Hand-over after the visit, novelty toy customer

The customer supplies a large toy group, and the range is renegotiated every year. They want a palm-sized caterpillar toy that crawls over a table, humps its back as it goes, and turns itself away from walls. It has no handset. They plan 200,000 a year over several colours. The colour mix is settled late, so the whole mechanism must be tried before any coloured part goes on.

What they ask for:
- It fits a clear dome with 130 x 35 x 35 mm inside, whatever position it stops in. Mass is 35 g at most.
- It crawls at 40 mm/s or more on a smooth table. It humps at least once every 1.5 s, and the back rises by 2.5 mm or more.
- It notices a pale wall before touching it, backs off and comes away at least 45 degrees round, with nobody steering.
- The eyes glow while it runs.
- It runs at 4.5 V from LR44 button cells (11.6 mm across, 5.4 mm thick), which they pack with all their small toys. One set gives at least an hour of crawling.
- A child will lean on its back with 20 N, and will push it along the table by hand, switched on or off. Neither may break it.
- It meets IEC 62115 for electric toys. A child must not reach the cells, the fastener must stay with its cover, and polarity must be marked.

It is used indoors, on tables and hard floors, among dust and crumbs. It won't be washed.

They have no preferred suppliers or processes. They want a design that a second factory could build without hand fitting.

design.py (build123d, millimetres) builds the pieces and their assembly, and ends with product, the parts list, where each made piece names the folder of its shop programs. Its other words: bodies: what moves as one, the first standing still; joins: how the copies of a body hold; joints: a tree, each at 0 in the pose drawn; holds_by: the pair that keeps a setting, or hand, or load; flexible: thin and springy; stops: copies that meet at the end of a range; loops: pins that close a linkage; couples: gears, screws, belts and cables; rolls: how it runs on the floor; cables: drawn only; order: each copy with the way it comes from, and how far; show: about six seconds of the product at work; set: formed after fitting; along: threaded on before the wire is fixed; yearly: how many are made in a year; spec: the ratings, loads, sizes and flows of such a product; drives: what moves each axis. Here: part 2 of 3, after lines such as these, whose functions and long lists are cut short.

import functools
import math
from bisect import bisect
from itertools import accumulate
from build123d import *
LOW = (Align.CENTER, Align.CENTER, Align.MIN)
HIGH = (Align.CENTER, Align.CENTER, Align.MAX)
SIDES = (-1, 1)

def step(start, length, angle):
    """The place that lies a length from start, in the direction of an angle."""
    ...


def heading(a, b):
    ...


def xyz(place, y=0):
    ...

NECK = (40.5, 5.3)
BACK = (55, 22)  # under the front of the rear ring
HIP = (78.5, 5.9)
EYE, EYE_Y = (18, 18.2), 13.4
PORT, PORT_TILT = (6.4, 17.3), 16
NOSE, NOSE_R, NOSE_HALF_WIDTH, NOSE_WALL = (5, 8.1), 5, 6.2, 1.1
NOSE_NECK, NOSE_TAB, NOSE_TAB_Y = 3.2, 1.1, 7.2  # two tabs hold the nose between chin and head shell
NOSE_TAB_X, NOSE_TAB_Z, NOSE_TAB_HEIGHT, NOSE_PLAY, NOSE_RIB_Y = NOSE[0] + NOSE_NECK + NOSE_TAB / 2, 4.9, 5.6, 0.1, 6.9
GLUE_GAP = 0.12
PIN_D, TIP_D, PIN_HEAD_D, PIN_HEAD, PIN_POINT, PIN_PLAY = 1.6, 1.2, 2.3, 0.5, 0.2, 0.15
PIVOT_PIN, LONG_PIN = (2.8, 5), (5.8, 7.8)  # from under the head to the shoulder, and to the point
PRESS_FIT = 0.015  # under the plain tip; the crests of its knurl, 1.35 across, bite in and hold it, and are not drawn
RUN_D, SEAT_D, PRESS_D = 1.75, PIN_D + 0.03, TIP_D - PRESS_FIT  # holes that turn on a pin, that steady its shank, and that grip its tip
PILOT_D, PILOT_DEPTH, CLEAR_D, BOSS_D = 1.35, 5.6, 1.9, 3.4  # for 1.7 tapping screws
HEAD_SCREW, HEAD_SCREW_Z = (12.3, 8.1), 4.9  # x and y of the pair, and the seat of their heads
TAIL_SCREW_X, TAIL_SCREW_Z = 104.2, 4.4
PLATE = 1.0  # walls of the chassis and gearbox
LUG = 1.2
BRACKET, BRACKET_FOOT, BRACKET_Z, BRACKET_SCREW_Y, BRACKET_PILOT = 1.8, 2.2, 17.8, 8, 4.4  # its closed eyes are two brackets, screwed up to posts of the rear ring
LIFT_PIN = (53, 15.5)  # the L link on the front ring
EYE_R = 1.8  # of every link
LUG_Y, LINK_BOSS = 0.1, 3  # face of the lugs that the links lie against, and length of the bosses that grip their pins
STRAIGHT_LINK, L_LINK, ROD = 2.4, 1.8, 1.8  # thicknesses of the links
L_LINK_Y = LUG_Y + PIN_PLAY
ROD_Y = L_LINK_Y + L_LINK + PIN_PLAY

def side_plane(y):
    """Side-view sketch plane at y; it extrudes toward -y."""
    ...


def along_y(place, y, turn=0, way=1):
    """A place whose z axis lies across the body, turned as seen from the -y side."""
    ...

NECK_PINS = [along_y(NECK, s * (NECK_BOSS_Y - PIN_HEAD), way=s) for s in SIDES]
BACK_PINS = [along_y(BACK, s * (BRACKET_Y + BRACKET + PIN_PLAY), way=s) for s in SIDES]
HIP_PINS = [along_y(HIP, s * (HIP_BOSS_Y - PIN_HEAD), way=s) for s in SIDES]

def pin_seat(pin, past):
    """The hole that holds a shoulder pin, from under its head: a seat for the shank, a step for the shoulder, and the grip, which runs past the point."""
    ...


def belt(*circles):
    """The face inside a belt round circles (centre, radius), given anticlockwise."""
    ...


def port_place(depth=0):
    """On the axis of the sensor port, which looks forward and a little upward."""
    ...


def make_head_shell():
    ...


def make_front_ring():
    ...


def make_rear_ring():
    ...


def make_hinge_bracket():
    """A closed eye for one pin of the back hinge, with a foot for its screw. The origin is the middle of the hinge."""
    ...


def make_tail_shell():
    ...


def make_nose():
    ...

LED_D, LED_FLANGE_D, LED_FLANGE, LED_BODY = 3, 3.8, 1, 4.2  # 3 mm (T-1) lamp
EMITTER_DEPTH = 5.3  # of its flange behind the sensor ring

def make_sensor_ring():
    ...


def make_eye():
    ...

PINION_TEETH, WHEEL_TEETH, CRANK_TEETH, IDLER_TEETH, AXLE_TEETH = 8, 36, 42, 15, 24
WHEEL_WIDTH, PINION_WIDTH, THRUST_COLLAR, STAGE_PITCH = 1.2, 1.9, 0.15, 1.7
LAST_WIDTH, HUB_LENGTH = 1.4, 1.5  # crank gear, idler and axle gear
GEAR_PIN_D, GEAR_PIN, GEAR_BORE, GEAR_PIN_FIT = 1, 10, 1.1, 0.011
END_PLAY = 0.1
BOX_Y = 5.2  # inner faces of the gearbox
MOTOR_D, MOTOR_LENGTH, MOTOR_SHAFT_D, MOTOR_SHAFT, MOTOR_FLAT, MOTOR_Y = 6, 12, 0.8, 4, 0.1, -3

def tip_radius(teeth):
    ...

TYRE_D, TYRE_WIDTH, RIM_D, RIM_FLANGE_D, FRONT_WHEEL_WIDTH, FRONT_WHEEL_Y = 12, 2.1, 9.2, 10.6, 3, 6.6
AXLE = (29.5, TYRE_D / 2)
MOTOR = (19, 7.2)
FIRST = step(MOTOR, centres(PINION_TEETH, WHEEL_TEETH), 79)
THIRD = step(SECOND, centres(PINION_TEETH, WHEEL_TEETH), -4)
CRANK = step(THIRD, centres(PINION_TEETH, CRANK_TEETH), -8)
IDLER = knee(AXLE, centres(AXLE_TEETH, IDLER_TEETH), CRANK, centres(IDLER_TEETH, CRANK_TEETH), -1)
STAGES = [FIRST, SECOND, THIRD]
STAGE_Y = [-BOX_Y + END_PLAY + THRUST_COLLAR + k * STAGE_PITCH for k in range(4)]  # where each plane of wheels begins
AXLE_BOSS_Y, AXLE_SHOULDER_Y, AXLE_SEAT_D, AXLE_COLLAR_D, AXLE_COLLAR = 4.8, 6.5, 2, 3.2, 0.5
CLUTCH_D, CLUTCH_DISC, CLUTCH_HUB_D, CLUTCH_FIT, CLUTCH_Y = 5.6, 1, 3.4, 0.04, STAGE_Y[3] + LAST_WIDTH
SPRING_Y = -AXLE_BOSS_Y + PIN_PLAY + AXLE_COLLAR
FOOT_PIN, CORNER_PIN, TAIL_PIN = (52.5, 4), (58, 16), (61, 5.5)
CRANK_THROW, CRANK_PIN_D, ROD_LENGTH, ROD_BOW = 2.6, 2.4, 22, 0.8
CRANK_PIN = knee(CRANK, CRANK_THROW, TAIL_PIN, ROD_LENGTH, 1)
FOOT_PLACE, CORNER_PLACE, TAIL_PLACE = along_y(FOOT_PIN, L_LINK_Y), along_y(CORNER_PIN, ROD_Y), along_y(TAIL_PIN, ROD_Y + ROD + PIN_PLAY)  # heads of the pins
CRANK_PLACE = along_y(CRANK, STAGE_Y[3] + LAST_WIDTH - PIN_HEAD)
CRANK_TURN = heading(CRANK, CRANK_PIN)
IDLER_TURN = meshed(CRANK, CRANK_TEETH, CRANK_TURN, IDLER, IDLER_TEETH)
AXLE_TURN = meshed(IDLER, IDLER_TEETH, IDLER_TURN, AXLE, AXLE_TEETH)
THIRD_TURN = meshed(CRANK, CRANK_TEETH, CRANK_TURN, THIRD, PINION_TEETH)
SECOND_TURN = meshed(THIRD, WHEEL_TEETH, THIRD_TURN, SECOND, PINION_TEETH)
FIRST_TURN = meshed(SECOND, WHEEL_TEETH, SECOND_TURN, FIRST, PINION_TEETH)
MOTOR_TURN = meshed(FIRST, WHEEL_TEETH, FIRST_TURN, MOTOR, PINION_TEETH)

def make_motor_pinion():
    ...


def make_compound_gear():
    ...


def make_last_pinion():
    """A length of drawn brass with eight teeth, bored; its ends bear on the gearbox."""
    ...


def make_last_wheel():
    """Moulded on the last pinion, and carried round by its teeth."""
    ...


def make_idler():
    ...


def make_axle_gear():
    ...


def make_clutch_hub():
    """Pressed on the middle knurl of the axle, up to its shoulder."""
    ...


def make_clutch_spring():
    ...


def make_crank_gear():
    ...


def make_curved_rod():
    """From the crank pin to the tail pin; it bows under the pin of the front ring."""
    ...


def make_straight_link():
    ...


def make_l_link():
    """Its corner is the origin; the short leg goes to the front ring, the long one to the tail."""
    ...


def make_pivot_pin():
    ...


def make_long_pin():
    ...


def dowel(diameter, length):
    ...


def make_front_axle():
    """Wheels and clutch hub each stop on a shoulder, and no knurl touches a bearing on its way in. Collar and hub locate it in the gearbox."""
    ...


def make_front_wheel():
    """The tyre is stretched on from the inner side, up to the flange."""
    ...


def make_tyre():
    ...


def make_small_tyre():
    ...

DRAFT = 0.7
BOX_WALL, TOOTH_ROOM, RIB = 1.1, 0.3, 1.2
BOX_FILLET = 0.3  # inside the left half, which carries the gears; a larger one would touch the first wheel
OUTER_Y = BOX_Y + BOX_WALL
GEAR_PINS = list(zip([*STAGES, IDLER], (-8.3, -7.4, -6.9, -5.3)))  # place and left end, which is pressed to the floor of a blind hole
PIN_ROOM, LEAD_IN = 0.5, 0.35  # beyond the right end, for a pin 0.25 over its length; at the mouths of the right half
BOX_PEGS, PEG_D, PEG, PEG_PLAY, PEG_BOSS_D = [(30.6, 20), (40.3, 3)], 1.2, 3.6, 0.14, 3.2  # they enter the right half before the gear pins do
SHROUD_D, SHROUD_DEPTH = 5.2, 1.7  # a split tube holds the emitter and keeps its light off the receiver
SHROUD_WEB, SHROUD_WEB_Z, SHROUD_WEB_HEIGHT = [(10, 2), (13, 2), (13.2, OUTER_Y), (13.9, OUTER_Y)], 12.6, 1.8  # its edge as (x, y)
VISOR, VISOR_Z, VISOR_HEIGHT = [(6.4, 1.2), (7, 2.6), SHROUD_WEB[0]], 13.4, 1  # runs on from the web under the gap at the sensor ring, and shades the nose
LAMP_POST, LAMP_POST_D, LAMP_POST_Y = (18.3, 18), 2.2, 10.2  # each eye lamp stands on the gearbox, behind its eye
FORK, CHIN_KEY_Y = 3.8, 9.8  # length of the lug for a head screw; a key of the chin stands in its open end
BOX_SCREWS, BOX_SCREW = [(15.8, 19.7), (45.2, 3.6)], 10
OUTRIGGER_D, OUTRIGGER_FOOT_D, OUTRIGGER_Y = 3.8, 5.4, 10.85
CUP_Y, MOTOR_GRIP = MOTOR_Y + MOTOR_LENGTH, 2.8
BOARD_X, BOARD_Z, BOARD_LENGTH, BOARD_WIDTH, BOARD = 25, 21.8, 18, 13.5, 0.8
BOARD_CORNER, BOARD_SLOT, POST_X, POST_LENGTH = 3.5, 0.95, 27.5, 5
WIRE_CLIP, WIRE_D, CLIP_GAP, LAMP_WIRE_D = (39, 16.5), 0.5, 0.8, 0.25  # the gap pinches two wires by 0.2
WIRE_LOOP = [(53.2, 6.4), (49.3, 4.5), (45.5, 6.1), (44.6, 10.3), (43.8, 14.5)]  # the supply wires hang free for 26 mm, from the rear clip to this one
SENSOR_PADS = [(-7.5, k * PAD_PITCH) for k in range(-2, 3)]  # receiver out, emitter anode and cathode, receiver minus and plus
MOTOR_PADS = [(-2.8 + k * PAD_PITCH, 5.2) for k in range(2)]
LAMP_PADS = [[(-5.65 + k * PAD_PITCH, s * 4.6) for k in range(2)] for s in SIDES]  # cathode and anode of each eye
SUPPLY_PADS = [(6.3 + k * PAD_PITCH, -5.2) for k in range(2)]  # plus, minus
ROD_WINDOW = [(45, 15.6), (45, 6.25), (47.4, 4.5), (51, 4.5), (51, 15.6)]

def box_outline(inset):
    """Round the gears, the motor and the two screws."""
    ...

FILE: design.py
def gearbox_half(s):
    """What both halves have; s is -1 for the left and 1 for the right."""
    inward = (0, -s, 0)
    with BuildPart() as part:
        with BuildSketch(side_plane(s * BOX_Y)):
            add(box_outline(0))
        extrude(amount=BOX_Y, dir=inward, taper=DRAFT)
        with BuildPart(mode=Mode.SUBTRACT) as room:
            with BuildSketch(side_plane(s * BOX_Y)):
                add(box_outline(BOX_WALL))
            extrude(amount=BOX_Y, dir=inward, taper=-DRAFT)
            if s < 0:
                fillet(room.faces().sort_by(Axis.Y)[0].edges(), BOX_FILLET)
            for place, diameter in [(p, (CLEAR_D if s > 0 else PILOT_D) + 1.95) for p in BOX_SCREWS] + [(MOTOR, MOTOR_D + 2.1)] * (s > 0):
                with Locations(along_y(place, 0, way=s)):
                    Cone(diameter / 2, diameter / 2 + 0.06, BOX_Y, align=LOW, mode=Mode.SUBTRACT)
        add([gear_boss(s, place, PEG_BOSS_D, 0) for place in BOX_PEGS] + [gear_boss(s, AXLE, 3.8, s * AXLE_BOSS_Y)])
        # side plate, with a nose for the head screw and a post for the board
        lug_z = HEAD_SCREW_Z + PLATE
        with BuildSketch(side_plane(s * BOX_Y)):
            add(box_outline(0))
            Polygon((HEAD_SCREW[0] - 2, lug_z), (MOTOR[0], lug_z), (MOTOR[0], FIRST[1]), (HEAD_SCREW[0] + 1.5, FIRST[1] - 1), (HEAD_SCREW[0] - 2, lug_z + LUG), align=None)
            with Locations((POST_X, BOARD_Z + BOARD_SLOT + PLATE)):
                Rectangle(POST_LENGTH, 6, align=(Align.CENTER, Align.MAX))
            with Locations(BOX_PEGS[0]):
                Circle(PEG_BOSS_D / 2 + 0.08)
        extrude(amount=BOX_WALL, dir=(0, s, 0))
        # forked lug that the head screw clamps
        with BuildSketch(side_plane(s * OUTER_Y)):
            with Locations((HEAD_SCREW[0], lug_z + LUG / 2)):
                Rectangle(4, LUG)
        extrude(amount=FORK, dir=(0, s, 0), taper=0.55)
        chamfer(part.edges(Select.LAST).group_by(Axis.Y)[-1 if s > 0 else 0].sort_by(Axis.X)[0], 0.6)
        with BuildSketch(Plane.XY.offset(lug_z)):
            with Locations((HEAD_SCREW[0], s * (HEAD_SCREW[1] + 2))):
                SlotCenterToCenter(4, CLEAR_D, rotation=90)
        extrude(amount=LUG, mode=Mode.SUBTRACT)
        # ledge and lip of the board's slot, with a lead-in
        with BuildSketch(Plane.YZ.offset(POST_X)):
            for level, way, height in ((BOARD_Z, -1, 1.7), (BOARD_Z + BOARD_SLOT, 1, PLATE)):
                corners = [(0, 0), (1 - LEAD_IN, 0), (1, LEAD_IN), (1, height), (0, height)]
                Polygon(*[(s * (BOX_Y - y), level + way * z) for y, z in corners[:: -s * way]], align=None)
        extrude(amount=POST_LENGTH / 2, both=True)
        # outrigger for the neck pin, and post of the eye lamp
        with Locations(along_y(NECK, s * OUTRIGGER_Y, way=s)):
            Cone(OUTRIGGER_FOOT_D / 2, OUTRIGGER_D / 2, OUTRIGGER_Y - OUTER_Y, align=HIGH)
        with Locations(NECK_PINS[s > 0]):
            add(pin_seat(LONG_PIN, 0.3), mode=Mode.SUBTRACT)
        with Locations(along_y(LAMP_POST, s * LAMP_POST_Y, way=s)):
            Cone(LAMP_POST_D / 2 + 0.08, LAMP_POST_D / 2, LAMP_POST_Y - OUTER_Y, align=HIGH)
        # half of the emitter's shroud, square below where it stands on its web and visor, with a groove for the flange
        with BuildPart():
            with Locations(port_place(SHROUD_DEPTH)):
                Cylinder(SHROUD_D / 2, EMITTER_DEPTH - SHROUD_DEPTH, align=HIGH)
                Box(2 * SHROUD_WEB[0][1], SHROUD_D / 2, EMITTER_DEPTH - SHROUD_DEPTH, align=(Align.CENTER, Align.MIN, Align.MAX))
            for edge, z, height in ((SHROUD_WEB, SHROUD_WEB_Z, SHROUD_WEB_HEIGHT), (VISOR, VISOR_Z, VISOR_HEIGHT)):
                with BuildSketch(Plane.XY.offset(z)):
                    Polygon(*[(x, -y) for x, y in edge], *edge[::-1], align=None)
                extrude(amount=height)
            with Locations(port_place(EMITTER_DEPTH)):
                Cylinder((LED_D + GLUE_GAP) / 2, 2 * LED_BODY, align=LOW, mode=Mode.SUBTRACT)
                Cylinder((LED_FLANGE_D + GLUE_GAP) / 2, LED_FLANGE + GLUE_GAP, align=HIGH, mode=Mode.SUBTRACT)
            split(bisect_by=Plane.XZ, keep=Keep.TOP if s < 0 else Keep.BOTTOM)
    return part.part


def gear_boss(s, place, diameter, y):
    """From the side plate of a half to the face y, where a gear bears on it."""
    height = BOX_Y - s * y
    with BuildPart() as part:
        with Locations(along_y(place, y, way=s)):
            Cone(diameter / 2, diameter / 2 + height / 70, height, align=LOW)
    return part.part


def make_gearbox_left():
    hub_y = STAGE_Y[3] - HUB_LENGTH - END_PLAY
    with BuildPart() as part:
        add(gearbox_half(-1))
        # half bosses, open toward the wheel of the stage before
        for k in (1, 2):
            y = STAGE_Y[k] - THRUST_COLLAR - END_PLAY
            with BuildSketch(side_plane(y)):
                with Locations(Location(STAGES[k], heading(STAGES[k - 1], STAGES[k]))):
                    Circle(1.6)
                    Rectangle(4, 4, align=(Align.MAX, Align.CENTER), mode=Mode.SUBTRACT)
            extrude(amount=BOX_Y + y, taper=-DRAFT)
        add([gear_boss(-1, place, diameter, hub_y) for place, diameter in ((CRANK, 3.6), (IDLER, 3.2))])
        # arm and boss for the foot of the straight link
        with BuildSketch(side_plane(-BOX_Y)):
            add(belt((BOX_SCREWS[1], 1.8), (FOOT_PIN, 2), (CRANK, 4)))
        extrude(amount=BOX_WALL)
        foot_y = LUG_Y - STRAIGHT_LINK - END_PLAY
        add(gear_boss(-1, FOOT_PIN, 3.6, foot_y))
        with BuildSketch(side_plane(foot_y - 0.3)):
            add(belt((step(BOX_SCREWS[1], 2, 10), 1.2), (FOOT_PIN, 1.2)))
        extrude(amount=BOX_Y + foot_y - 0.3, taper=-DRAFT)
        # a shoulder and a post hold the front of the motor, open toward the first wheel
        with BuildSketch(side_plane(MOTOR_Y - END_PLAY)):
            with Locations(Location(MOTOR, heading(MOTOR, FIRST))):
                Circle(MOTOR_D / 2 + 0.5)
                Circle(tip_radius(PINION_TEETH) + TOOTH_ROOM, mode=Mode.SUBTRACT)
                Rectangle(8, 8, align=(Align.MIN, Align.CENTER), mode=Mode.SUBTRACT)
        extrude(amount=BOX_Y + MOTOR_Y - END_PLAY)
        with BuildSketch(side_plane(MOTOR_Y + 2)):
            with Locations(Location(step(MOTOR, (MOTOR_D + RIB) / 2 + 0.05, -30), -30)):
                Rectangle(RIB, 2)
        extrude(amount=BOX_Y + MOTOR_Y + 2, taper=-DRAFT)
        # two fingers grip the supply wires
        with Locations(*[(WIRE_CLIP[0], -OUTER_Y - 1.15, WIRE_CLIP[1] + s * (CLIP_GAP + RIB) / 2) for s in SIDES]):
            Box(2.5, 2.3, RIB)
        # seats of the gear pins, capped outside but for the idler's, which lies behind the tyre; a longer grip for the pin of the crank
        for place, y in GEAR_PINS:
            if place in STAGES:
                with Locations(along_y(place, -OUTER_Y, way=-1)):
                    Cone(1.55, 1.45, PLATE - y - OUTER_Y, align=LOW)
            with Locations(along_y(place, y)):
                Cylinder((GEAR_PIN_D - GEAR_PIN_FIT) / 2, 2.8, align=LOW, mode=Mode.SUBTRACT)
                Cone(GEAR_PIN_D / 2 - 0.04, GEAR_PIN_D / 2 + 0.06, 7, align=LOW, mode=Mode.SUBTRACT)
        with Locations(along_y(CRANK, -OUTER_Y, way=-1)):
            Cone(1.9, 1.8, 0.6, align=LOW)
        # pegs that guide the right half
        with BuildPart() as pegs:
            with Locations(*[along_y(p, 0) for p in BOX_PEGS]):
                Cone(PEG_D / 2, PEG_D / 2 - 0.04, PEG, align=LOW)
            chamfer(pegs.edges().group_by(Axis.Y)[-1], 0.2)
        # holes for the pins of crank and link, the axle, the end of the motor shaft with the scar of the pinion's gate, and the screws
        for place, pin, past in ((CRANK_PLACE, LONG_PIN, 0.3), (FOOT_PLACE, PIVOT_PIN, 1.7)):
            with Locations(place):
                add(pin_seat(pin, past), mode=Mode.SUBTRACT)
        for place, diameter in ((AXLE, RUN_D), (MOTOR, 2.6)):
            with Locations(along_y(place, 0)):
                Cylinder(diameter / 2, 14, mode=Mode.SUBTRACT)
        with Locations(*[along_y(p, 0) for p in BOX_SCREWS]):
            Cone(PILOT_D / 2 - 0.04, PILOT_D / 2 + 0.02, OUTER_Y, align=HIGH, mode=Mode.SUBTRACT)
    return part.part


def make_gearbox_right():
    faces = [y + WHEEL_WIDTH + PINION_WIDTH + END_PLAY for y in STAGE_Y[:3]] + [STAGE_Y[3] + LAST_WIDTH + END_PLAY]
    with BuildPart() as part:
        add(gearbox_half(1))
        add([gear_boss(1, p, 3.3, y) for (p, end), y in zip(GEAR_PINS, faces)])
        # a ring faces the crank pin and keeps the rod on it
        with BuildSketch(side_plane(BOX_Y)):
            with Locations(CRANK):
                Circle(CRANK_THROW + RIB / 2)
                Circle(CRANK_THROW - RIB / 2, mode=Mode.SUBTRACT)
        extrude(amount=BOX_Y - ROD_Y - ROD - 0.25)
        # window for the rod
        with BuildSketch(side_plane(ROD_Y + ROD + 0.3)):
            Polygon(*ROD_WINDOW, align=None)
        extrude(amount=ROD_Y + ROD + 0.3, taper=-DRAFT, mode=Mode.SUBTRACT)
        # cup of the motor: its last part grips, and it is open at the end for the leads
        with Locations(along_y(MOTOR, OUTER_Y)):
            Cone(MOTOR_D / 2 + 1.15, MOTOR_D / 2 + 1.1, CUP_Y - BOX_Y, align=LOW)
        with Locations(along_y(MOTOR, CUP_Y)):
            Cylinder((MOTOR_D - 0.04) / 2, MOTOR_GRIP, align=HIGH, mode=Mode.SUBTRACT)
            Cylinder(2.2, 4, mode=Mode.SUBTRACT)
        with Locations(along_y(MOTOR, 0)):
            Cone(MOTOR_D / 2 + 0.04, (MOTOR_D - 0.04) / 2, CUP_Y - MOTOR_GRIP, align=LOW, mode=Mode.SUBTRACT)
            Cone(MOTOR_D / 2 + 0.2, MOTOR_D / 2, 0.2, align=LOW, mode=Mode.SUBTRACT)
        # seats of the gear pins and the pegs, bearing of the axle, each with a lead-in; holes of the screws
        with Locations(*[along_y(p, y + GEAR_PIN + PIN_ROOM) for p, y in GEAR_PINS]):
            Cone(GEAR_PIN_D / 2 + 0.08, GEAR_PIN_D / 2 + 0.02, 6, align=HIGH, mode=Mode.SUBTRACT)
        with Locations(*[along_y(p, 0) for p in BOX_PEGS]):
            Cone((PEG_D + PEG_PLAY) / 2, (PEG_D + PEG_PLAY) / 2 - 0.04, PEG + PIN_ROOM, align=LOW, mode=Mode.SUBTRACT)
        mouths = [(p, y, GEAR_PIN_D) for (p, end), y in zip(GEAR_PINS, faces)] + [(p, 0, PEG_D) for p in BOX_PEGS] + [(AXLE, AXLE_BOSS_Y, PIN_D)]
        for place, y, diameter in mouths:
            with Locations(along_y(place, y)):
                Cone(diameter / 2 + LEAD_IN, diameter / 2 - 0.05, LEAD_IN + 0.05, align=LOW, mode=Mode.SUBTRACT)
        with Locations(along_y(AXLE, 0)):
            Cylinder(RUN_D / 2, 14, mode=Mode.SUBTRACT)
        with Locations(*[along_y(p, 0) for p in BOX_SCREWS]):
            Cone(CLEAR_D / 2, CLEAR_D / 2 - 0.06, OUTER_Y, align=LOW, mode=Mode.SUBTRACT)
    return part.part


def make_control_board():
    """Notched for the two posts of the gearbox; the front corners clear the brows."""
    with BuildPart() as part:
        with BuildSketch() as sketch:
            Rectangle(BOARD_LENGTH, BOARD_WIDTH)
            chamfer(sketch.vertices().group_by(Axis.X)[0], BOARD_CORNER)
            with Locations(*[(POST_X - BOARD_X, s * (BOX_Y - 0.2 + 2)) for s in SIDES]):
                RectangleRounded(POST_LENGTH + 0.3, 4, 0.5, mode=Mode.SUBTRACT)
        extrude(amount=BOARD)
    return part.part


# ---------------------------------------------------------------- chin
FLOOR_Z = 2  # underside of the chin and of the rear chassis
CHIN_TOP, CHIN_START, CHIN_END = HEAD_SCREW_Z + PLATE, 8.6, 15
CHIN_X = [7.5, 10, 12, 16]
# Levels: z, half widths at CHIN_X, and how far the inside lies above and within
CHIN_LEVELS = [(FLOOR_Z, [1.6, 4.9, 6.8, 8.9], PLATE, 0.8), (3.3, [3.8, 7.2, 8.8, 10.7], 0.7, 1.4), (CHIN_TOP, [7.4, 10, 10.9, 11.6], 0, 1.7)]
KNOB, KNOB_R = (9, 6.8), 2  # x and y of the pair that peeps out under the cheeks
NOSE_GAP = 2 * NOSE_HALF_WIDTH - 1
RECEIVER_X, RECEIVER_SIZE = 12.3, (2.5, 5, 6)
SCREW_D, SCREW_HEAD_D, SCREW_HEAD = 1.7, 3.2, 1.4


def chin_hull(inside=False):
    with BuildPart() as part:
        for z, widths, above, within in CHIN_LEVELS:
            with BuildSketch(Plane.XY.offset(z + above * inside)):
                with BuildLine():
                    left, right = [Spline([(x, s * (y - within * inside)) for x, y in zip(CHIN_X, widths)]) for s in SIDES]
                    Line(left @ 0, right @ 0)
                    Line(left @ 1, right @ 1)
                make_face()
        loft()
    return part.part


def make_chin():
    screws = [(HEAD_SCREW[0], s * HEAD_SCREW[1]) for s in SIDES]
    with BuildPart() as part:
        add(chin_hull())
        with BuildPart(mode=Mode.SUBTRACT):
            add(chin_hull(inside=True))
            # towers of the head screws, and two ribs for the receiver
            with Locations(*[(0, s * (HEAD_SCREW[1] + 2.2)) for s in SIDES]):
                Box(40, 10, 20, mode=Mode.SUBTRACT)
            with Locations(*[(RECEIVER_X, s * (RECEIVER_SIZE[1] + RIB + GLUE_GAP) / 2) for s in SIDES]):
                Box(RECEIVER_SIZE[0] + 0.2, RIB, 20, mode=Mode.SUBTRACT)
        with Locations((CHIN_START, 0)):
            Box(CHIN_END - CHIN_START, 30, 20, align=(Align.MIN, Align.CENTER, Align.CENTER), mode=Mode.INTERSECT)
        with BuildPart():
            with Locations(*[(KNOB[0], s * KNOB[1], CHIN_TOP) for s in SIDES]):
                Sphere(KNOB_R, arc_size2=0, align=HIGH)
            Box(2 * CHIN_END, NOSE_GAP, 20, mode=Mode.SUBTRACT)
        # notches for the heads of the screws
        with BuildSketch(Plane.XY.offset(HEAD_SCREW_Z)):
            with Locations(*[(x, y + math.copysign(2, y)) for x, y in screws]):
                SlotCenterToCenter(4, SCREW_HEAD_D + 0.2, rotation=90)
        extrude(amount=-HEAD_SCREW_Z, taper=-DRAFT, mode=Mode.SUBTRACT)
        with Locations(*screws):
            Cylinder(CLEAR_D / 2, 20, mode=Mode.SUBTRACT)
        # gap for the nose and pockets for its tabs
        Box(2 * (NOSE_TAB_X + NOSE_PLAY) + NOSE_TAB, NOSE_GAP, 20, mode=Mode.SUBTRACT)
        with Locations((NOSE_TAB_X, 0, NOSE_TAB_Z)):
            Box(NOSE_TAB + 2 * NOSE_PLAY, 2 * (NOSE_TAB_Y + NOSE_PLAY), CHIN_TOP, align=LOW, mode=Mode.SUBTRACT)
        # two keys locate it in the forks of the gearbox while the receiver is wired
        with BuildSketch(Plane.XY.offset(CHIN_TOP)):
            with Locations(*[(HEAD_SCREW[0], s * CHIN_KEY_Y) for s in SIDES]):
                Rectangle(CLEAR_D - 0.05, PLATE + 0.1)
        extrude(amount=PLATE, taper=3)
    return part.part


# ---------------------------------------------------------------- rear chassis
CELL_D, CELL_LENGTH, CELLS = 11.6, 5.4, 3  # IEC LR44
CELL_Z, POCKET_D, POCKET_X, POCKET_LENGTH = 8.9, 12, 68, 18.5  # pocket for three LR44 and their contacts
POCKET_END = POCKET_X + POCKET_LENGTH
PLATFORM_X, PLATFORM_Y = 56.9, 10
HIP_LUG_Y, TAIL_LUG = 8.8, 4.4
TAIL_PIN_PAST = 0.8  # the hole of the tail pin runs through into the pocket of the switch
SWITCH, SWITCH_SIZE, SWITCH_LEVER, SWITCH_TRAVEL, SWITCH_PITCH = (62.5, -6.3), (8.5, 3.7, 3.5), (2, 1.5, 2), 2, 2.5
SWITCH_Z, SWITCH_WALL_Z = 3.8, 6  # its seat, so high that the lever keeps off the floor, and the rim of its pocket
REAR_CLIP = (SWITCH[0] - (SWITCH_SIZE[0] + RIB + GLUE_GAP) / 2, -7.2, 7.9)
CAPTIVE_D, WAIST_D, WAIST = 1.5, 1.2, 1.5  # the thread of the door's screw is driven through the ear, and its waist turns there
DOOR_SCREW_X, DOOR_EAR, DOOR_EAR_X, DOOR_EAR_Y = 65.2, 1.2, 63, 2.3
DOOR_WIDTH, DOOR_RAIL, DOOR_TAB, DOOR_TAB_HEIGHT = POCKET_D - 0.2, 2.2, 1.5, 1.4  # two rails stiffen the door, and end in tabs that go right through the rear wall
STRIP, TAG_WIDTH = 0.2, 2  # contacts
NOTCH_WIDTH, NOTCH_Z = TAG_WIDTH + 0.2, CELL_Z + POCKET_D / 2 - 0.2
MARK, MARK_LINE, MARK_DEPTH, MARK_X = 3, 0.9, 0.2, 3.5  # plus and minus in the roof of the pocket, as IEC 62115 asks
# The rear wheels trail a thin king pin, and the swivel bears on its end alone. With 0.09 N on them it takes 0.015 N mm to swing;
# the unequal front tyres give 0.04 N mm on the straight stop, and 0.055 N mm further out.
SWIVEL, SWIVEL_ANGLE, TRAIL = (91.6, 0), 32, 3.5
KING_PIN_D, KING_PIN, KING_BORE, KING_BOSS_D, KING_FOOT_Z = 1, 10, 1.13, 3.2, 2.9
SWIVEL_Y, SWIVEL_GAP = 1.7, 0.5
STOP_R, STOP_PLAY = 4.6, 0.2  # a pivot pin in an arc slot of the deck stops the swivel, and its head keeps it from dropping off
STOP_LEAN = 0.1  # the slot lies this much nearer the king pin, where the stop pin leans under the weight of the tail
DECK, DECK_Z, DECK_END = 1.4, 9.2, 100.7
UNDER_DECK = [(POCKET_END + 1.45, FLOOR_Z), (POCKET_END + 1.55, DECK_Z), (DECK_END - 0.1, DECK_Z), (DECK_END + 0.1, TAIL_SCREW_Z)]
RING_BORE, RING_CORD = 5, 1.5  # O-rings are the rear tyres
REAR_WHEEL_D, REAR_WHEEL_WIDTH, REAR_WHEEL_Y, GROOVE_D = 5.9, 2, SWIVEL_Y + 0.15, 5.16
REAR_AXLE = (TRAIL, RING_BORE / 2 + RING_CORD)  # on the swivel
STOP_PLACE = Location((STOP_R, 0, DECK_Z + DECK + 2 * PIN_PLAY))  # on the swivel


def vault(grow, floor):
    """The cell box or its pocket: a round roof on drafted walls."""
    radius, top = POCKET_D / 2 + grow, CELL_Z + POCKET_D / 2 + grow
    lean = math.tan(math.radians(DRAFT))
    with BuildPart() as part:
        with BuildSketch(Plane.YZ):
            with BuildLine():
                foot = radius + lean * (CELL_Z - floor)
                Polyline((radius, CELL_Z), (foot, floor), (-foot, floor), (-radius, CELL_Z))
                ThreePointArc((-radius, CELL_Z), (0, top), (radius, CELL_Z))
            make_face()
        extrude(amount=120)
        with BuildSketch(Plane.XZ):
            spread = lean * (top - floor)
            Polygon((POCKET_X - grow - spread, floor), (POCKET_END + grow + spread, floor), (POCKET_END + grow - lean, top + 1), (POCKET_X - grow + lean, top + 1), align=None)
        extrude(amount=20, both=True, mode=Mode.INTERSECT)
    return part.part


def pin_lug(place, y0, y1):
    """Stands on the floor and ends in a round top over its pin."""
    with BuildPart() as part:
        with BuildSketch(Plane.XY.offset(place[1] + EYE_R)):
            with Locations((place[0], (y0 + y1) / 2)):
                Rectangle(2 * EYE_R, abs(y1 - y0) - 0.1)
        extrude(amount=FLOOR_Z - place[1] - EYE_R, taper=-DRAFT)
        fillet(part.edges().filter_by(Axis.Y).group_by(Axis.Z)[-1], EYE_R - 0.2)
    return part.part


def tag_notches():
    """Cut down into both end walls, they leave slits for the tags of the contacts that need no blade in the mould."""
    with BuildPart() as part:
        with Locations((POCKET_X + STRIP - 0.9, 0, NOTCH_Z), (POCKET_END - STRIP + 0.9, 0, NOTCH_Z)):
            Box(1.8, NOTCH_WIDTH, 3, align=LOW)
    return part.part


def tab_slots(length):
    """Through the rear wall, for the tabs of the door."""
    with BuildPart() as part:
        with Locations(*[(POCKET_END, s * (DOOR_WIDTH - RIB) / 2, FLOOR_Z + PLATE) for s in SIDES]):
            Box(length, RIB + 0.25, DOOR_TAB_HEIGHT + 0.4, align=(Align.MIN, Align.CENTER, Align.MIN))
    return part.part


def switch_dish():
    """The lever stands 1 mm out of its floor."""
    with BuildPart() as part:
        with BuildSketch(Plane.XY.offset(SWITCH_Z - PLATE)):
            with Locations(SWITCH):
                RectangleRounded(SWITCH_LEVER[0] + SWITCH_TRAVEL + 2, SWITCH_SIZE[1], 0.6)
        extrude(amount=FLOOR_Z + PLATE - SWITCH_Z, taper=-15)
    return part.part


def make_rear_chassis():
    floor_top = FLOOR_Z + PLATE
    with BuildPart() as part:
        # platform and cell box
        with BuildSketch(Plane.XY.offset(FLOOR_Z)):
            with Locations((PLATFORM_X, 0)):
                RectangleRounded(POCKET_X + 2 - PLATFORM_X, 2 * PLATFORM_Y, 0.7, align=(Align.MIN, Align.CENTER))
        extrude(amount=PLATE)
        add(vault(RIB, FLOOR_Z))
        # lugs of the two hip pins and of the tail pin
        add([pin_lug(HIP, s * (POCKET_D / 2 + 0.5), s * HIP_LUG_Y) for s in SIDES] + [pin_lug(TAIL_PIN, LUG_Y - TAIL_LUG, LUG_Y)])
        # deck over the rear wheels, stepping down to the foot that the tail shell is screwed to
        with BuildPart():
            with BuildSketch(Plane.XZ):
                foot = TAIL_SCREW_Z
                Polygon((POCKET_END + 0.5, FLOOR_Z), *UNDER_DECK, (TAIL_SCREW_X + 2.4, foot), (TAIL_SCREW_X + 2.4, foot + PLATE), (DECK_END + DECK + 0.1, foot + PLATE),
                        (DECK_END + DECK - 0.1, DECK_Z + DECK), (POCKET_END + 0.5, DECK_Z + DECK), align=None)
            extrude(amount=10, both=True)
            with BuildSketch(Plane.XY.offset(FLOOR_Z)):
                edge = [(POCKET_END, 5.85), (SWIVEL[0] + STOP_R, 4.85), (DECK_END, 3.45), (TAIL_SCREW_X + 3, 2.65)]
                Polygon(*[(x, -y) for x, y in edge], *edge[::-1], align=None)
            extrude(amount=10, taper=1, mode=Mode.INTERSECT)
        # the upper end of the king pin is pressed to the floor of a blind hole; the ends of the slot stop the swivel
        grip = KING_FOOT_Z + KING_PIN - DECK_Z
        with Locations((*SWIVEL, DECK_Z)):
            Cone(KING_BOSS_D / 2 + 0.06, KING_BOSS_D / 2, grip + PLATE, align=LOW)
            Cylinder((KING_PIN_D - PRESS_FIT) / 2, grip, align=LOW, mode=Mode.SUBTRACT)
            Cone(KING_PIN_D / 2 + LEAD_IN, KING_PIN_D / 2 - 0.05, 2 * LEAD_IN, align=LOW, mode=Mode.SUBTRACT)
        with BuildSketch(Plane.XY.offset(DECK_Z)):
            with BuildLine(mode=Mode.PRIVATE):
                spare = math.degrees(math.sqrt(STOP_PLAY**2 - STOP_LEAN**2) / STOP_R)
                swing = CenterArc(SWIVEL, STOP_R - STOP_LEAN, -spare, 2 * spare - SWIVEL_ANGLE)
            SlotArc(swing, PIN_D + 2 * STOP_PLAY)
        extrude(amount=DECK, mode=Mode.SUBTRACT)
        with Locations((TAIL_SCREW_X, 0, TAIL_SCREW_Z)):
            Cylinder(CLEAR_D / 2, 4, mode=Mode.SUBTRACT)
        # pocket of the switch, with the slot for its lever and a dish for the fingernail
        with BuildSketch(Plane.XY.offset(floor_top)):
            with Locations(SWITCH):
                Rectangle(SWITCH_SIZE[0] + 2 * RIB + GLUE_GAP, SWITCH_SIZE[1] + 2 * RIB + GLUE_GAP)
        extrude(amount=SWITCH_WALL_Z - floor_top, taper=DRAFT)
        with Locations((*SWITCH, SWITCH_Z)):
            Box(SWITCH_SIZE[0] + GLUE_GAP, SWITCH_SIZE[1] + GLUE_GAP, SWITCH_SIZE[2], align=LOW, mode=Mode.SUBTRACT)
            Box(SWITCH_LEVER[0] + SWITCH_TRAVEL + 1, SWITCH_LEVER[1] + 1, SWITCH_Z, align=HIGH, mode=Mode.SUBTRACT)
        add(switch_dish(), mode=Mode.SUBTRACT)
        # two fingers on its front wall grip the supply wires
        with Locations(*[(REAR_CLIP[0], REAR_CLIP[1] + s * (CLIP_GAP + RIB) / 2, SWITCH_WALL_Z) for s in SIDES]):
            Box(RIB - 0.1, RIB, REAR_CLIP[2] + 0.8 - SWITCH_WALL_Z, align=LOW)
        # hood over the ear of the door, joined to the lug of the tail pin, with the boss of its screw
        with Locations((TAIL_PIN[0], LUG_Y - TAIL_LUG / 2, floor_top)):
            Box(DOOR_EAR_X - TAIL_PIN[0], TAIL_LUG - 0.1, DOOR_EAR + PLATE, align=(Align.MIN, Align.CENTER, Align.MIN))
        with Locations(((DOOR_EAR_X + POCKET_X - 0.4) / 2, 0, floor_top)):
            Box(POCKET_X - 0.4 - DOOR_EAR_X, 2 * (DOOR_EAR_Y + 0.2 + PLATE), DOOR_EAR + PLATE, align=LOW)
        with BuildSketch(Plane.XY.offset(floor_top + DOOR_EAR + PLATE)):
            with Locations((DOOR_SCREW_X, 0)):
                Circle(BOSS_D / 2 + 0.05)
                Rectangle(POCKET_X - 0.5 - DOOR_SCREW_X, 1.6, align=(Align.MIN, Align.CENTER))
        extrude(amount=4.6, taper=DRAFT)
        with Locations((DOOR_SCREW_X, 0, floor_top)):
            Cone(PILOT_D / 2 + 0.01, PILOT_D / 2 - 0.045, PILOT_DEPTH, align=LOW, mode=Mode.SUBTRACT)
        # pocket of the cells, rebate of the door, and the slots of its ear and tabs
        add(vault(0, FLOOR_Z - 1), mode=Mode.SUBTRACT)
        with Locations((POCKET_X, 0, floor_top)):
            Box(2.4, POCKET_D + 0.1, 2, align=HIGH, mode=Mode.SUBTRACT)
        with Locations((POCKET_X, 0, floor_top + DOOR_EAR)):
            Box(2 * (POCKET_X - DOOR_EAR_X + 0.2), 2 * (DOOR_EAR_Y + 0.2), 3, align=HIGH, mode=Mode.SUBTRACT)
        add([tab_slots(2), tag_notches()], mode=Mode.SUBTRACT)
        # polarity marks
        with BuildSketch(Plane.XY.offset(CELL_Z + POCKET_D / 2 + MARK_DEPTH)):
            with Locations((POCKET_X + MARK_X, 0), (POCKET_END - MARK_X, 0)):
                Rectangle(MARK, MARK_LINE)
            with Locations((POCKET_X + MARK_X, 0)):
                Rectangle(MARK_LINE, MARK)
        extrude(amount=-1, mode=Mode.SUBTRACT)
        # seats of the pins
        with Locations(*HIP_PINS):
            add(pin_seat(PIVOT_PIN, 0.6), mode=Mode.SUBTRACT)
        with Locations(TAIL_PLACE):
            add(pin_seat(LONG_PIN, TAIL_PIN_PAST), mode=Mode.SUBTRACT)
    return part.part


def make_cell_door():
    """Its tabs hook into the rear wall, and a captive screw holds its ear. A pull of 50 N in the middle bows it 0.4."""
    start, end = POCKET_X - 1.05, POCKET_END
    with BuildPart() as part:
        with BuildSketch():
            with Locations((start, 0)):
                RectangleRounded(end - start, DOOR_WIDTH, 0.3, align=(Align.MIN, Align.CENTER))
        extrude(amount=PLATE)
        with BuildSketch(Plane.XY.offset(PLATE)):
            with Locations((DOOR_EAR_X, 0)):
                RectangleRounded(POCKET_X + 0.3 - DOOR_EAR_X, 2 * DOOR_EAR_Y, 0.6, align=(Align.MIN, Align.CENTER))
            with Locations((DOOR_SCREW_X, 0)):
                Circle(CAPTIVE_D / 2, mode=Mode.SUBTRACT)
        extrude(amount=DOOR_EAR)
        # rails, in the corners beside the cells
        tab, top = PLATE + DOOR_TAB_HEIGHT, PLATE + DOOR_RAIL
        with BuildSketch(*[side_plane(s * (DOOR_WIDTH - RIB) / 2) for s in SIDES]):
            Polygon((POCKET_X + 0.1, PLATE), (end + DOOR_TAB, PLATE), (end + DOOR_TAB, tab - 0.4), (end + DOOR_TAB - 0.6, tab), (end - 0.2, tab), (end - 1.5, top), (POCKET_X + 1, top), align=None)
        extrude(amount=RIB / 2, both=True)
    return part.part


# A flat frame lies on the end wall. Its blade is rooted at the opening of the pocket, so each cell slides in up a ramp. Heights are from the axis of the cells.
FRAME_WIDTH, FRAME_FOOT, FRAME_SIDE, FRAME_TOP, BLADE_WIDTH, BLADE_SLOT = 6.6, -4.5, 4.7, 5.55, 3, 0.4
BLADE_ROOT, BLADE_CREST, BLADE_TOE, BLADE_TOE_ANGLE, BEND_R = -3.4, 2.7, 1.3, 45, 0.4
BLADE_PRELOAD = 1.2  # each blade is free this much further out, and the sides of the frame spring with it: three cells of 5.0 to 5.4 are pressed with 0.5 to 1 N
TAG_FOLD, TAG_LENGTH, TAG_HOLE_X, TAG_HOLE_D = 6.1, 2.8, 2, 0.8  # the tag goes up through the roof, and is then folded out over the wall
BLADE_FOOT = BLADE_ROOT - 0.1  # where the slots beside the blade end


def blade_path():
    """The middle of the strip: foot of the frame, root of the blade, the crest that touches the cell, and the toe that stops it on the wall."""
    reach = (POCKET_LENGTH - CELLS * CELL_LENGTH) / 2
    root, crest = (STRIP / 2, BLADE_ROOT), (reach - STRIP / 4, BLADE_CREST)
    return (STRIP / 2, FRAME_FOOT), root, crest, step(crest, BLADE_TOE, heading(root, crest) + BLADE_TOE_ANGLE)


WINDOW_TOP = round(BLADE_ROOT + math.dist(*blade_path()[1:3]) + BLADE_TOE + BLADE_SLOT, 1)
TAG_STRETCH = (BEND_R + STRIP / 2) * math.pi / 2 - 2 * BEND_R  # what the fold adds to the flat tag
FRAME_EDGE = [(FRAME_WIDTH / 2, FRAME_FOOT), (FRAME_WIDTH / 2, FRAME_SIDE), (TAG_WIDTH, FRAME_TOP), (TAG_WIDTH / 2, FRAME_TOP)]  # as (y, z)


def cell_contact(folded):
    """Its back lies on the end wall at x = 0; the axis of the cells is at z = 0."""
    with BuildPart() as part:
        with BuildSketch(Plane.YZ):
            Polygon(*FRAME_EDGE, *[(-y, z) for y, z in FRAME_EDGE[::-1]], align=None)
            with Locations((0, BLADE_FOOT)):
                Rectangle(BLADE_WIDTH + 2 * BLADE_SLOT, WINDOW_TOP - BLADE_FOOT, align=(Align.CENTER, Align.MIN), mode=Mode.SUBTRACT)
        extrude(amount=STRIP)
        with BuildSketch(Plane.XZ):
            with BuildLine():
                FilletPolyline(*blade_path(), radius=BEND_R + STRIP / 2)
            trace(line_width=STRIP)
        extrude(amount=BLADE_WIDTH / 2, both=True)
        with BuildSketch(Plane.XZ):
            with BuildLine():
                if folded:
                    FilletPolyline((STRIP / 2, FRAME_TOP), (STRIP / 2, TAG_FOLD + STRIP / 2), (-TAG_LENGTH, TAG_FOLD + STRIP / 2), radius=BEND_R + STRIP / 2)
                else:
                    Line((STRIP / 2, FRAME_TOP), (STRIP / 2, TAG_FOLD + TAG_STRETCH + TAG_LENGTH))
            trace(line_width=STRIP)
        extrude(amount=TAG_WIDTH / 2, both=True)
        with Locations(Location((-TAG_HOLE_X, 0, TAG_FOLD)) if folded else Location((0, 0, TAG_FOLD + TAG_STRETCH + TAG_HOLE_X), (0, 90, 0))):
            Cylinder(TAG_HOLE_D / 2, 1, mode=Mode.SUBTRACT)
    return part.part


def make_cell_contact():
    return cell_contact(folded=True)


def make_king_pin():
    """Plain spring steel wire; the swivel turns on the small flat of its pointed foot, and keeps it in its hole."""
    with BuildPart() as part:
        Cylinder(KING_PIN_D / 2, KING_PIN, align=LOW)
        chamfer(part.edges().filter_by(GeomType.CIRCLE), PIN_POINT)
    return part.part


def make_swivel():
    """The king pin is on the z axis, and its end bears on the floor of a long blind bore."""
    top, foot = DECK_Z - SWIVEL_GAP, KING_FOOT_Z - PLATE
    with BuildPart() as part:
        with BuildSketch(Plane.XZ) as outline:
            front, back = -KING_BOSS_D / 2, STOP_R + EYE_R
            Polygon((front, foot), (TRAIL + 1.2, foot), (back, REAR_AXLE[1] + 1), (back, top), (front, top), align=None)
            fillet(outline.vertices(), 0.6)
            with Locations(REAR_AXLE):
                Circle(RUN_D / 2, mode=Mode.SUBTRACT)
        extrude(amount=SWIVEL_Y, both=True)
        with Locations((0, 0, top)):
            Cone(KING_BORE / 2 - 0.025, KING_BORE / 2 + 0.03, top - KING_FOOT_Z, align=HIGH, mode=Mode.SUBTRACT)
            Cone(KING_BORE / 2, KING_BORE / 2 + LEAD_IN, LEAD_IN, align=HIGH, mode=Mode.SUBTRACT)
        with Locations(STOP_PLACE):
            add(pin_seat(PIVOT_PIN, 0.2), mode=Mode.SUBTRACT)
    return part.part


def rear_wheel(bore):
    with BuildPart() as part:
        Cylinder(REAR_WHEEL_D / 2, REAR_WHEEL_WIDTH)
        Torus((GROOVE_D + RING_CORD) / 2, RING_CORD / 2, mode=Mode.SUBTRACT)
        Cylinder(bore / 2, 10, mode=Mode.SUBTRACT)
        chamfer(part.edges(Select.LAST).filter_by(GeomType.CIRCLE), 0.08)
    return part.part


def make_fast_wheel():
    return rear_wheel(PRESS_D)


def make_loose_wheel():
    """Turns on the axle, so that the pair can swivel without scrubbing."""
    return rear_wheel(RUN_D)


# ---------------------------------------------------------------- bought parts
def tapping_screw(length, waist=0):
    with BuildPart() as part:
        Cylinder(SCREW_HEAD_D / 2, SCREW_HEAD, align=LOW)
        fillet(part.edges().sort_by(Axis.Z)[-1], 0.6)
        with Locations((0, 0, SCREW_HEAD)):
            for turn in (0, 90):
                Box(1.8, 0.4, 1.4, rotation=(0, 0, turn), mode=Mode.SUBTRACT)
        if waist:
            Cylinder(WAIST_D / 2, waist, align=HIGH)
        with Locations((0, 0, -waist)):
            Cylinder(SCREW_D / 2, length - waist - 0.8 * SCREW_D, align=HIGH)
        with Locations((0, 0, -length)):
            Cone(0.15, SCREW_D / 2, 0.8 * SCREW_D, align=LOW)
    return part.part


def make_motor_can():
    with BuildPart() as part:
        Cylinder(MOTOR_D / 2, MOTOR_LENGTH, align=HIGH)
        fillet(part.edges().sort_by(Axis.Z)[-1], 0.4)
        Cylinder(1.1, 0.5, align=LOW)
        with Locations((0, 0, -MOTOR_LENGTH)):
            Cylinder(MOTOR_D / 2 - 0.5, 0.8, mode=Mode.SUBTRACT)
        Cylinder(MOTOR_SHAFT_D / 2 + 0.03, 2 * (MOTOR_LENGTH - 2), mode=Mode.SUBTRACT)
    return part.part


def make_motor_shaft():
    with BuildPart() as part:
        with Locations((0, 0, MOTOR_SHAFT)):
            Cylinder(MOTOR_SHAFT_D / 2, MOTOR_SHAFT + MOTOR_LENGTH - 3, align=HIGH)
        chamfer(part.edges().sort_by(Axis.Z)[-1], 0.05)
        with Locations((MOTOR_SHAFT_D / 2 - MOTOR_FLAT, 0, MOTOR_SHAFT)):
            Box(1, 1, MOTOR_SHAFT - 0.55, align=(Align.MIN, Align.CENTER, Align.MAX), mode=Mode.SUBTRACT)
    return part.part


def make_cell():
    """The plus can stands on z = 0."""
    with BuildPart() as part:
        Cylinder(CELL_D / 2, CELL_LENGTH - 0.4, align=LOW)
        fillet(part.edges().filter_by(GeomType.CIRCLE), 0.4)
        Cylinder(CELL_D / 2 - 1.4, CELL_LENGTH, align=LOW)
    return part.part


def make_switch_body():
    with BuildPart() as part:
        Box(*SWITCH_SIZE, align=LOW)
        with Locations((0, 0, SWITCH_SIZE[2])):
            Box(SWITCH_LEVER[0] + SWITCH_TRAVEL + 0.2, SWITCH_LEVER[1] + 0.2, 2, mode=Mode.SUBTRACT)
        with GridLocations(SWITCH_PITCH, 0, 3, 1):
            Box(0.6, 0.4, 3.2, align=HIGH)
    return part.part


def make_switch_lever():
    with BuildPart() as part:
        with Locations((-SWITCH_TRAVEL / 2, 0, SWITCH_SIZE[2] - 0.95)):
            Box(*SWITCH_LEVER[:2], SWITCH_LEVER[2] + 0.95, align=LOW)
    return part.part


LEAD_STUB, LEAD_PITCH = 0.6, 2.54


def make_emitter():
    """The top of its flange is at z = 0; the leads are clipped short, and lie side by side across the body."""
    with BuildPart() as part:
        Cylinder(LED_D / 2, LED_BODY, align=LOW)
        fillet(part.edges().sort_by(Axis.Z)[-1], LED_D / 2 - 0.1)
        Cylinder(LED_FLANGE_D / 2, LED_FLANGE, align=HIGH)
        with GridLocations(LEAD_PITCH, 0, 2, 1):
            Box(0.5, 0.5, LED_FLANGE + LEAD_STUB, align=HIGH)
    return part.part


def make_receiver():
    """It stands on its head with the leads up, and its lens looks along -x."""
    with BuildPart() as part:
        Box(*RECEIVER_SIZE, align=LOW)
        with Locations((-RECEIVER_SIZE[0] / 2 + 0.3, 0, RECEIVER_SIZE[2] / 2)):
            Sphere(1.9, arc_size1=0, align=LOW, rotation=(0, -90, 0))
        with GridLocations(0, 1.5, 1, 3):
            Box(0.4, 0.5, RECEIVER_SIZE[2] + 1.5, align=LOW)
    return part.part

def make_rear_tyre():
    with BuildPart() as part:
        Torus((RING_BORE + RING_CORD) / 2, RING_CORD / 2)
    return part.part


LAMP_SIZE = (1.6, 0.8, 0.6)  # 0603


def make_eye_lamp():
    """It shines along z."""
    with BuildPart() as part:
        Box(*LAMP_SIZE, align=HIGH)
    return part.part


def upside_down(x, y, z):
    return Location((x, y, z), (180, 0, 0))


LAMP_Y = LAMP_POST_Y + LAMP_SIZE[2]
TRUCK = Location((*SWIVEL, 0))
REAR_WHEELS = [TRUCK * along_y(REAR_AXLE, s * (REAR_WHEEL_Y + REAR_WHEEL_WIDTH / 2)) for s in SIDES]

if __name__ == "__main__":
    compound, pin, eye, wheel, bracket = make_compound_gear(), make_pivot_pin(), make_eye(), make_front_wheel(), make_hinge_bracket()
    long_pin, rear_tyre, lamp, contact, cell = make_long_pin(), make_rear_tyre(), make_eye_lamp(), make_cell_contact(), make_cell()
    gear_pin, short_screw, head_screw, box_screw = dowel(GEAR_PIN_D, GEAR_PIN), tapping_screw(5), tapping_screw(6), tapping_screw(BOX_SCREW)
    switch_place = upside_down(*SWITCH, SWITCH_Z + SWITCH_SIZE[2])
    first_cell = (POCKET_X + POCKET_END - CELLS * CELL_LENGTH) / 2
    assembly = Compound(children=[
        Location() * make_gearbox_left(),  # Gearbox left-1
        Location() * make_gearbox_right(),  # Gearbox right-1
        Location() * make_head_shell(),  # Head shell-1
        Location() * make_front_ring(),  # Front ring-1
        Location() * make_rear_ring(),  # Rear ring-1
        *[Location(xyz(BACK), (0, 0, turn)) * bracket for turn in (180, 0)],  # Hinge bracket
        Location() * make_tail_shell(),  # Tail shell-1
        Location() * make_chin(),  # Chin-1
        Location(xyz(NOSE)) * make_nose(),  # Nose-1
        port_place() * make_sensor_ring(),  # Sensor ring-1
        *[along_y(EYE, s * EYE_Y, way=s) * eye for s in SIDES],  # Eye
        *[along_y(EYE, s * LAMP_Y, way=s) * lamp for s in SIDES],  # Eye lamp
        port_place(EMITTER_DEPTH) * make_emitter(),  # Emitter-1
        Location((RECEIVER_X, 0, FLOOR_Z + PLATE)) * make_receiver(),  # Receiver-1
        Location((BOARD_X, 0, BOARD_Z)) * make_control_board(),  # Control board-1
        along_y(MOTOR, MOTOR_Y, way=-1) * make_motor_can(),  # Motor can-1
        along_y(MOTOR, MOTOR_Y, MOTOR_TURN, way=-1) * make_motor_shaft(),  # Motor shaft-1
        along_y(MOTOR, -BOX_Y + END_PLAY, MOTOR_TURN) * make_motor_pinion(),  # Motor pinion-1
        *[along_y(p, y, turn) * compound for p, y, turn in zip(STAGES, STAGE_Y, (FIRST_TURN, SECOND_TURN))],  # Compound gear
        along_y(THIRD, STAGE_Y[2] - THRUST_COLLAR, THIRD_TURN) * make_last_pinion(),  # Last pinion-1
        along_y(THIRD, STAGE_Y[2], THIRD_TURN) * make_last_wheel(),  # Last wheel-1
        along_y(CRANK, STAGE_Y[3], CRANK_TURN) * make_crank_gear(),  # Crank gear-1
        along_y(IDLER, STAGE_Y[3], IDLER_TURN) * make_idler(),  # Idler-1
        along_y(AXLE, STAGE_Y[3], AXLE_TURN) * make_axle_gear(),  # Axle gear-1
        *[along_y(p, y) * gear_pin for p, y in GEAR_PINS],  # Gear pin
        along_y(AXLE, 0) * make_front_axle(),  # Front axle-1
        along_y(AXLE, SPRING_Y) * make_clutch_spring(),  # Clutch spring-1
        along_y(AXLE, CLUTCH_Y, AXLE_TURN) * make_clutch_hub(),  # Clutch hub-1
        *[along_y(AXLE, s * FRONT_WHEEL_Y, way=s) * wheel for s in SIDES],  # Front wheel
        along_y(AXLE, -FRONT_WHEEL_Y, way=-1) * make_tyre(),  # Tyre-1
        along_y(AXLE, FRONT_WHEEL_Y) * make_small_tyre(),  # Small tyre-1
        along_y(CRANK_PIN, ROD_Y, heading(CRANK_PIN, TAIL_PIN)) * make_curved_rod(),  # Curved rod-1
        along_y(FOOT_PIN, LUG_Y, heading(FOOT_PIN, CORNER_PIN), way=-1) * make_straight_link(),  # Straight link-1
        along_y(CORNER_PIN, L_LINK_Y + L_LINK, way=-1) * make_l_link(),  # L link-1
        *[place * pin for place in HIP_PINS],  # Pivot pin
        FOOT_PLACE * pin,  # Pivot pin-3
        CORNER_PLACE * pin,  # Pivot pin-4
        along_y(LIFT_PIN, ROD_Y) * pin,  # Pivot pin-5
        *[place * pin for place in BACK_PINS],  # Pivot pin
        TRUCK * STOP_PLACE * pin,  # Pivot pin-8
        *[place * long_pin for place in NECK_PINS],  # Long pin
        CRANK_PLACE * long_pin,  # Long pin-3
        TAIL_PLACE * long_pin,  # Long pin-4
        TRUCK * along_y(REAR_AXLE, LONG_PIN[0] - REAR_WHEEL_Y) * long_pin,  # Long pin-5
        Location((*SWIVEL, KING_FOOT_Z)) * make_king_pin(),  # King pin-1
        Location() * make_rear_chassis(),  # Rear chassis-1
        Location((0, 0, FLOOR_Z)) * make_cell_door(),  # Cell door-1
        Location((POCKET_X, 0, CELL_Z)) * contact,  # Cell contact-1
        Location((POCKET_END, 0, CELL_Z), (0, 0, 180)) * contact,  # Cell contact-2
        *[Location((first_cell + k * CELL_LENGTH, 0, CELL_Z), (0, 90, 0)) * cell for k in range(CELLS)],  # Cell
        switch_place * make_switch_body(),  # Switch body-1
        switch_place * make_switch_lever(),  # Switch lever-1
        TRUCK * make_swivel(),  # Swivel-1
        REAR_WHEELS[0] * make_fast_wheel(),  # Fast wheel-1
        REAR_WHEELS[1] * make_loose_wheel(),  # Loose wheel-1
        *[place * rear_tyre for place in REAR_WHEELS],  # Rear tyre
        *[along_y(p, OUTER_Y) * box_screw for p in BOX_SCREWS],  # Gearbox screw
        *[upside_down(HEAD_SCREW[0], s * HEAD_SCREW[1], HEAD_SCREW_Z) * head_screw for s in SIDES],  # Head screw
        *[upside_down(BACK[0], s * BRACKET_SCREW_Y, BRACKET_Z - BRACKET_FOOT) * head_screw for s in SIDES],  # Bracket screw
        upside_down(TAIL_SCREW_X, 0, TAIL_SCREW_Z) * short_screw,  # Tail screw-1
        upside_down(DOOR_SCREW_X, 0, FLOOR_Z + PLATE) * tapping_screw(5, WAIST),  # Door screw-1
    ])


def moulded(name, material, finish):
    return {name: {"folder": name.lower().replace(" ", "_"), "material": material, "finish": finish}}


def copies(name, count):
    return [f"{name}-{k + 1}" for k in range(count)]


def hinge(name, on, moves, place, **more):
    return {"name": name, "type": "hinge", "on": on, "moves": moves, "at": xyz(place), "axis": ACROSS, **more}


def mesh(follows, drive, driving_teeth, teeth, *between):
    return {"follows": follows, "drive": drive, "ratio": -driving_teeth / teeth, "between": between}


def put(names, way=None, travel=20, **more):
    return {"put": [names] if isinstance(names, str) else names, **({"from": way, "travel": travel} if way else {}), **more}


def wire(colour, *runs, d=WIRE_D):
    """A soldered lead; each run is a body and the points that the lead passes on it."""
    points = [(body, Vector(p)) for body, *places in runs for p in places]
    ways = [(points[min(k + 1, len(points) - 1)][1] - p).normalized() + (p - points[max(k - 1, 0)][1]).normalized() if 0 < k < len(points) - 1
            else points[1][1] - p if k == 0 else p - points[-2][1] for k, (body, p) in enumerate(points)]
    return {"d": d, "finish": f"{colour} plastic", "through": [[body, tuple(p), tuple(way.normalized())] for (body, p), way in zip(points, ways)]}


def on_pad(pad, dx=0, dy=0):
    return (BOARD_X + pad[0] + dx, pad[1] + dy, BOARD_Z + BOARD + WIRE_D / 2 + 0.05)


def supply_run(k):
    """Through the rear clip, in a loop behind the outrigger, through the clip on the gearbox and on to the board."""
    shift = (k - 0.5) * WIRE_D
    (rear_x, rear_y, rear_z), (front_x, front_z) = REAR_CLIP, WIRE_CLIP
    x = on_pad(SUPPLY_PADS[k])[0]
    loop = [xyz(place, -7.6 + shift) for place in WIRE_LOOP]
    return (["tail", *[(rear_x + dx, rear_y + shift, rear_z + dz) for dx, dz in ((1.7, 0.7), (0, 0))], *loop[:2]],
            ["front ring", *loop[2:4]],
            ["head", loop[4], *[(front_x + dx, -7.6, front_z + shift) for dx in (2, 0, -2)], (x + 2, -8.2, front_z + 0.5 + shift), (x, -8.8, 19.5), on_pad(SUPPLY_PADS[k], dy=-1.6), on_pad(SUPPLY_PADS[k])])


def sensor_run(k, y):
    """Up the front of the gearbox, at y, and on to the board."""
    return [(12.9, y, 19.3), (14, (y + SENSOR_PADS[k][1]) / 2, 21.9), on_pad(SENSOR_PADS[k], dx=-1.4), on_pad(SENSOR_PADS[k])]


def motor_lead(k):
    x = MOTOR[0] + (2 * k - 1) * MOTOR_D / 5
    return ["head", (x, CUP_Y - 0.3, MOTOR[1]), (x, CUP_Y + 0.5, MOTOR[1]), (x + 0.5, 11.2, 9.3), (x + 2.8 - 0.8 * k, 10.4, 16), (on_pad(MOTOR_PADS[k])[0], 8.9, 21), on_pad(MOTOR_PADS[k], dy=1.4), on_pad(MOTOR_PADS[k])]


def lamp_lead(s, k):
    x, pad = EYE[0] + (k - 0.5) * LAMP_SIZE[0] * 0.7, LAMP_PADS[s > 0][k]
    y, top = LAMP_POST_Y + LAMP_SIZE[2] / 2, EYE[1] + LAMP_SIZE[1] / 2
    return ["head", (x, s * y, top), (x + 0.1, s * (y - 0.1), top + 0.7), (x + 0.7 - k * 0.5, s * 8.3, 20.9), (17.9 + 0.8 * k, s * (6.2 + 0.4 * k), 22.7), on_pad(pad, dx=-0.6, dy=s * 0.5), on_pad(pad)]


TAG_Z = CELL_Z + TAG_FOLD + STRIP
SWITCH_PIN_Z = SWITCH_Z + SWITCH_SIZE[2] + 3.1
RECEIVER_LEAD_Z = FLOOR_Z + PLATE + RECEIVER_SIZE[2] + 1.4
EMITTER_LEAD = step(PORT, EMITTER_DEPTH + LED_FLANGE + LEAD_STUB - 0.2, -PORT_TILT)
ACROSS = LEFT = (0, -1, 0)
RIGHT, ABOVE, BELOW, BEHIND = (0, 1, 0), (0, 0, 1), (0, 0, -1), (1, 0, 0)
PORT_WAY = xyz(step((0, 0), 1, 180 - PORT_TILT))
YELLOW, BLACK, NATURAL = "#f5c400 paint", "black plastic", "#f0eee6 plastic"
MOTOR_NAME = "coreless motor 6 x 12, shaft 0.8 with a flat, 4.5 V, 35 ohm, 60 mA"
SWITCH_NAME = "slide switch SPDT, 8.5 x 3.7, 2 mm travel, lever 2"
# 1.2 mN m an ampere, less 10 mA of its own friction: 23000 rpm crawling, rated at 55 mA, and stalled at the 93 mA that the cells drive through it
MOTOR_RPM, MOTOR_RATED, MOTOR_STALL = 23000, 0.00005, 0.0001  # N m
CLUTCH_SLIP = 0.0075  # N m
GEAR_EFFICIENCY = 0.87**6  # six meshes to the axle
ON_TRUCK = (SWIVEL[0] + TRAIL, REAR_AXLE[1])
FRONT_TYRES = ["Tyre-1", "Small tyre-1"]
HUMP = 360 * CRANK_TEETH / AXLE_TEETH  # degrees of the front axle

product = {
    "name": "Ghost Bug crawling caterpillar",
    "yearly": 200000,
    "pieces": {
        **moulded("Head shell", "ABS", YELLOW),  # black under the paint, so that its inside swallows stray infrared
        **moulded("Front ring", "ABS", YELLOW),
        **moulded("Rear ring", "ABS", YELLOW),
        **moulded("Tail shell", "ABS", YELLOW),
        **moulded("Hinge bracket", "acetal (POM)", BLACK),
        **moulded("Nose", "PC", "#08080c plastic"),  # a black that passes infrared
        **moulded("Sensor ring", "ABS", BLACK),
        **moulded("Eye", "PC", "#100c0c plastic"),  # smoked: it looks black until the lamp behind it glows
        **moulded("Chin", "ABS", BLACK),
        **moulded("Gearbox left", "ABS", BLACK),
        **moulded("Gearbox right", "ABS", BLACK),
        **moulded("Rear chassis", "ABS", BLACK),
        **moulded("Cell door", "ABS", BLACK),
        **moulded("Motor pinion", "PA6", NATURAL),
        **moulded("Compound gear", "PA6", NATURAL),
        "Last pinion": {"folder": "last_pinion", "material": "drawn brass", "finish": "brass"},
        **moulded("Last wheel", "PA6", NATURAL),
        **moulded("Crank gear", "acetal (POM)", NATURAL),
        **moulded("Idler", "acetal (POM)", NATURAL),
        **moulded("Axle gear", "acetal (POM)", NATURAL),
        **moulded("Clutch hub", "PA6", NATURAL),
        **moulded("Curved rod", "acetal (POM)", NATURAL),
        **moulded("Straight link", "acetal (POM)", NATURAL),
        **moulded("L link", "acetal (POM)", NATURAL),
        **moulded("Swivel", "acetal (POM)", BLACK),
        **moulded("Fast wheel", "acetal (POM)", BLACK),
        **moulded("Loose wheel", "acetal (POM)", BLACK),
        **moulded("Front wheel", "ABS", BLACK),
        **moulded("Tyre", "TPE", "black rubber"),
        **moulded("Small tyre", "TPE", "black rubber"),
        "Clutch spring": {"folder": "clutch_spring", "material": "stainless steel 304", "finish": "stainless steel"},
        "Pivot pin": {"folder": "pivot_pin", "material": "cold-heading steel C10C", "finish": "blackened steel"},
        "Long pin": {"folder": "long_pin", "material": "cold-heading steel C10C", "finish": "blackened steel"},
        "Front axle": {"folder": "front_axle", "material": "cold-heading steel C10C", "finish": "nickel"},
        "King pin": {"folder": "king_pin", "material": "spring steel wire", "finish": "nickel"},
        "Cell contact": {"folder": "cell_contact", "material": "phosphor bronze", "finish": "nickel", "flexible": True, "set": True},
        "Control board": {"folder": "control_board", "material": "FR4", "finish": "green"},
        "Gear pin": {"bought": f"ISO2338 {GEAR_PIN_D}x{GEAR_PIN}"},
        "Gearbox screw": {"bought": f"TAPPING {SCREW_D}x{BOX_SCREW}"},
        "Head screw": {"bought": f"TAPPING {SCREW_D}x6", "finish": "blackened steel"},
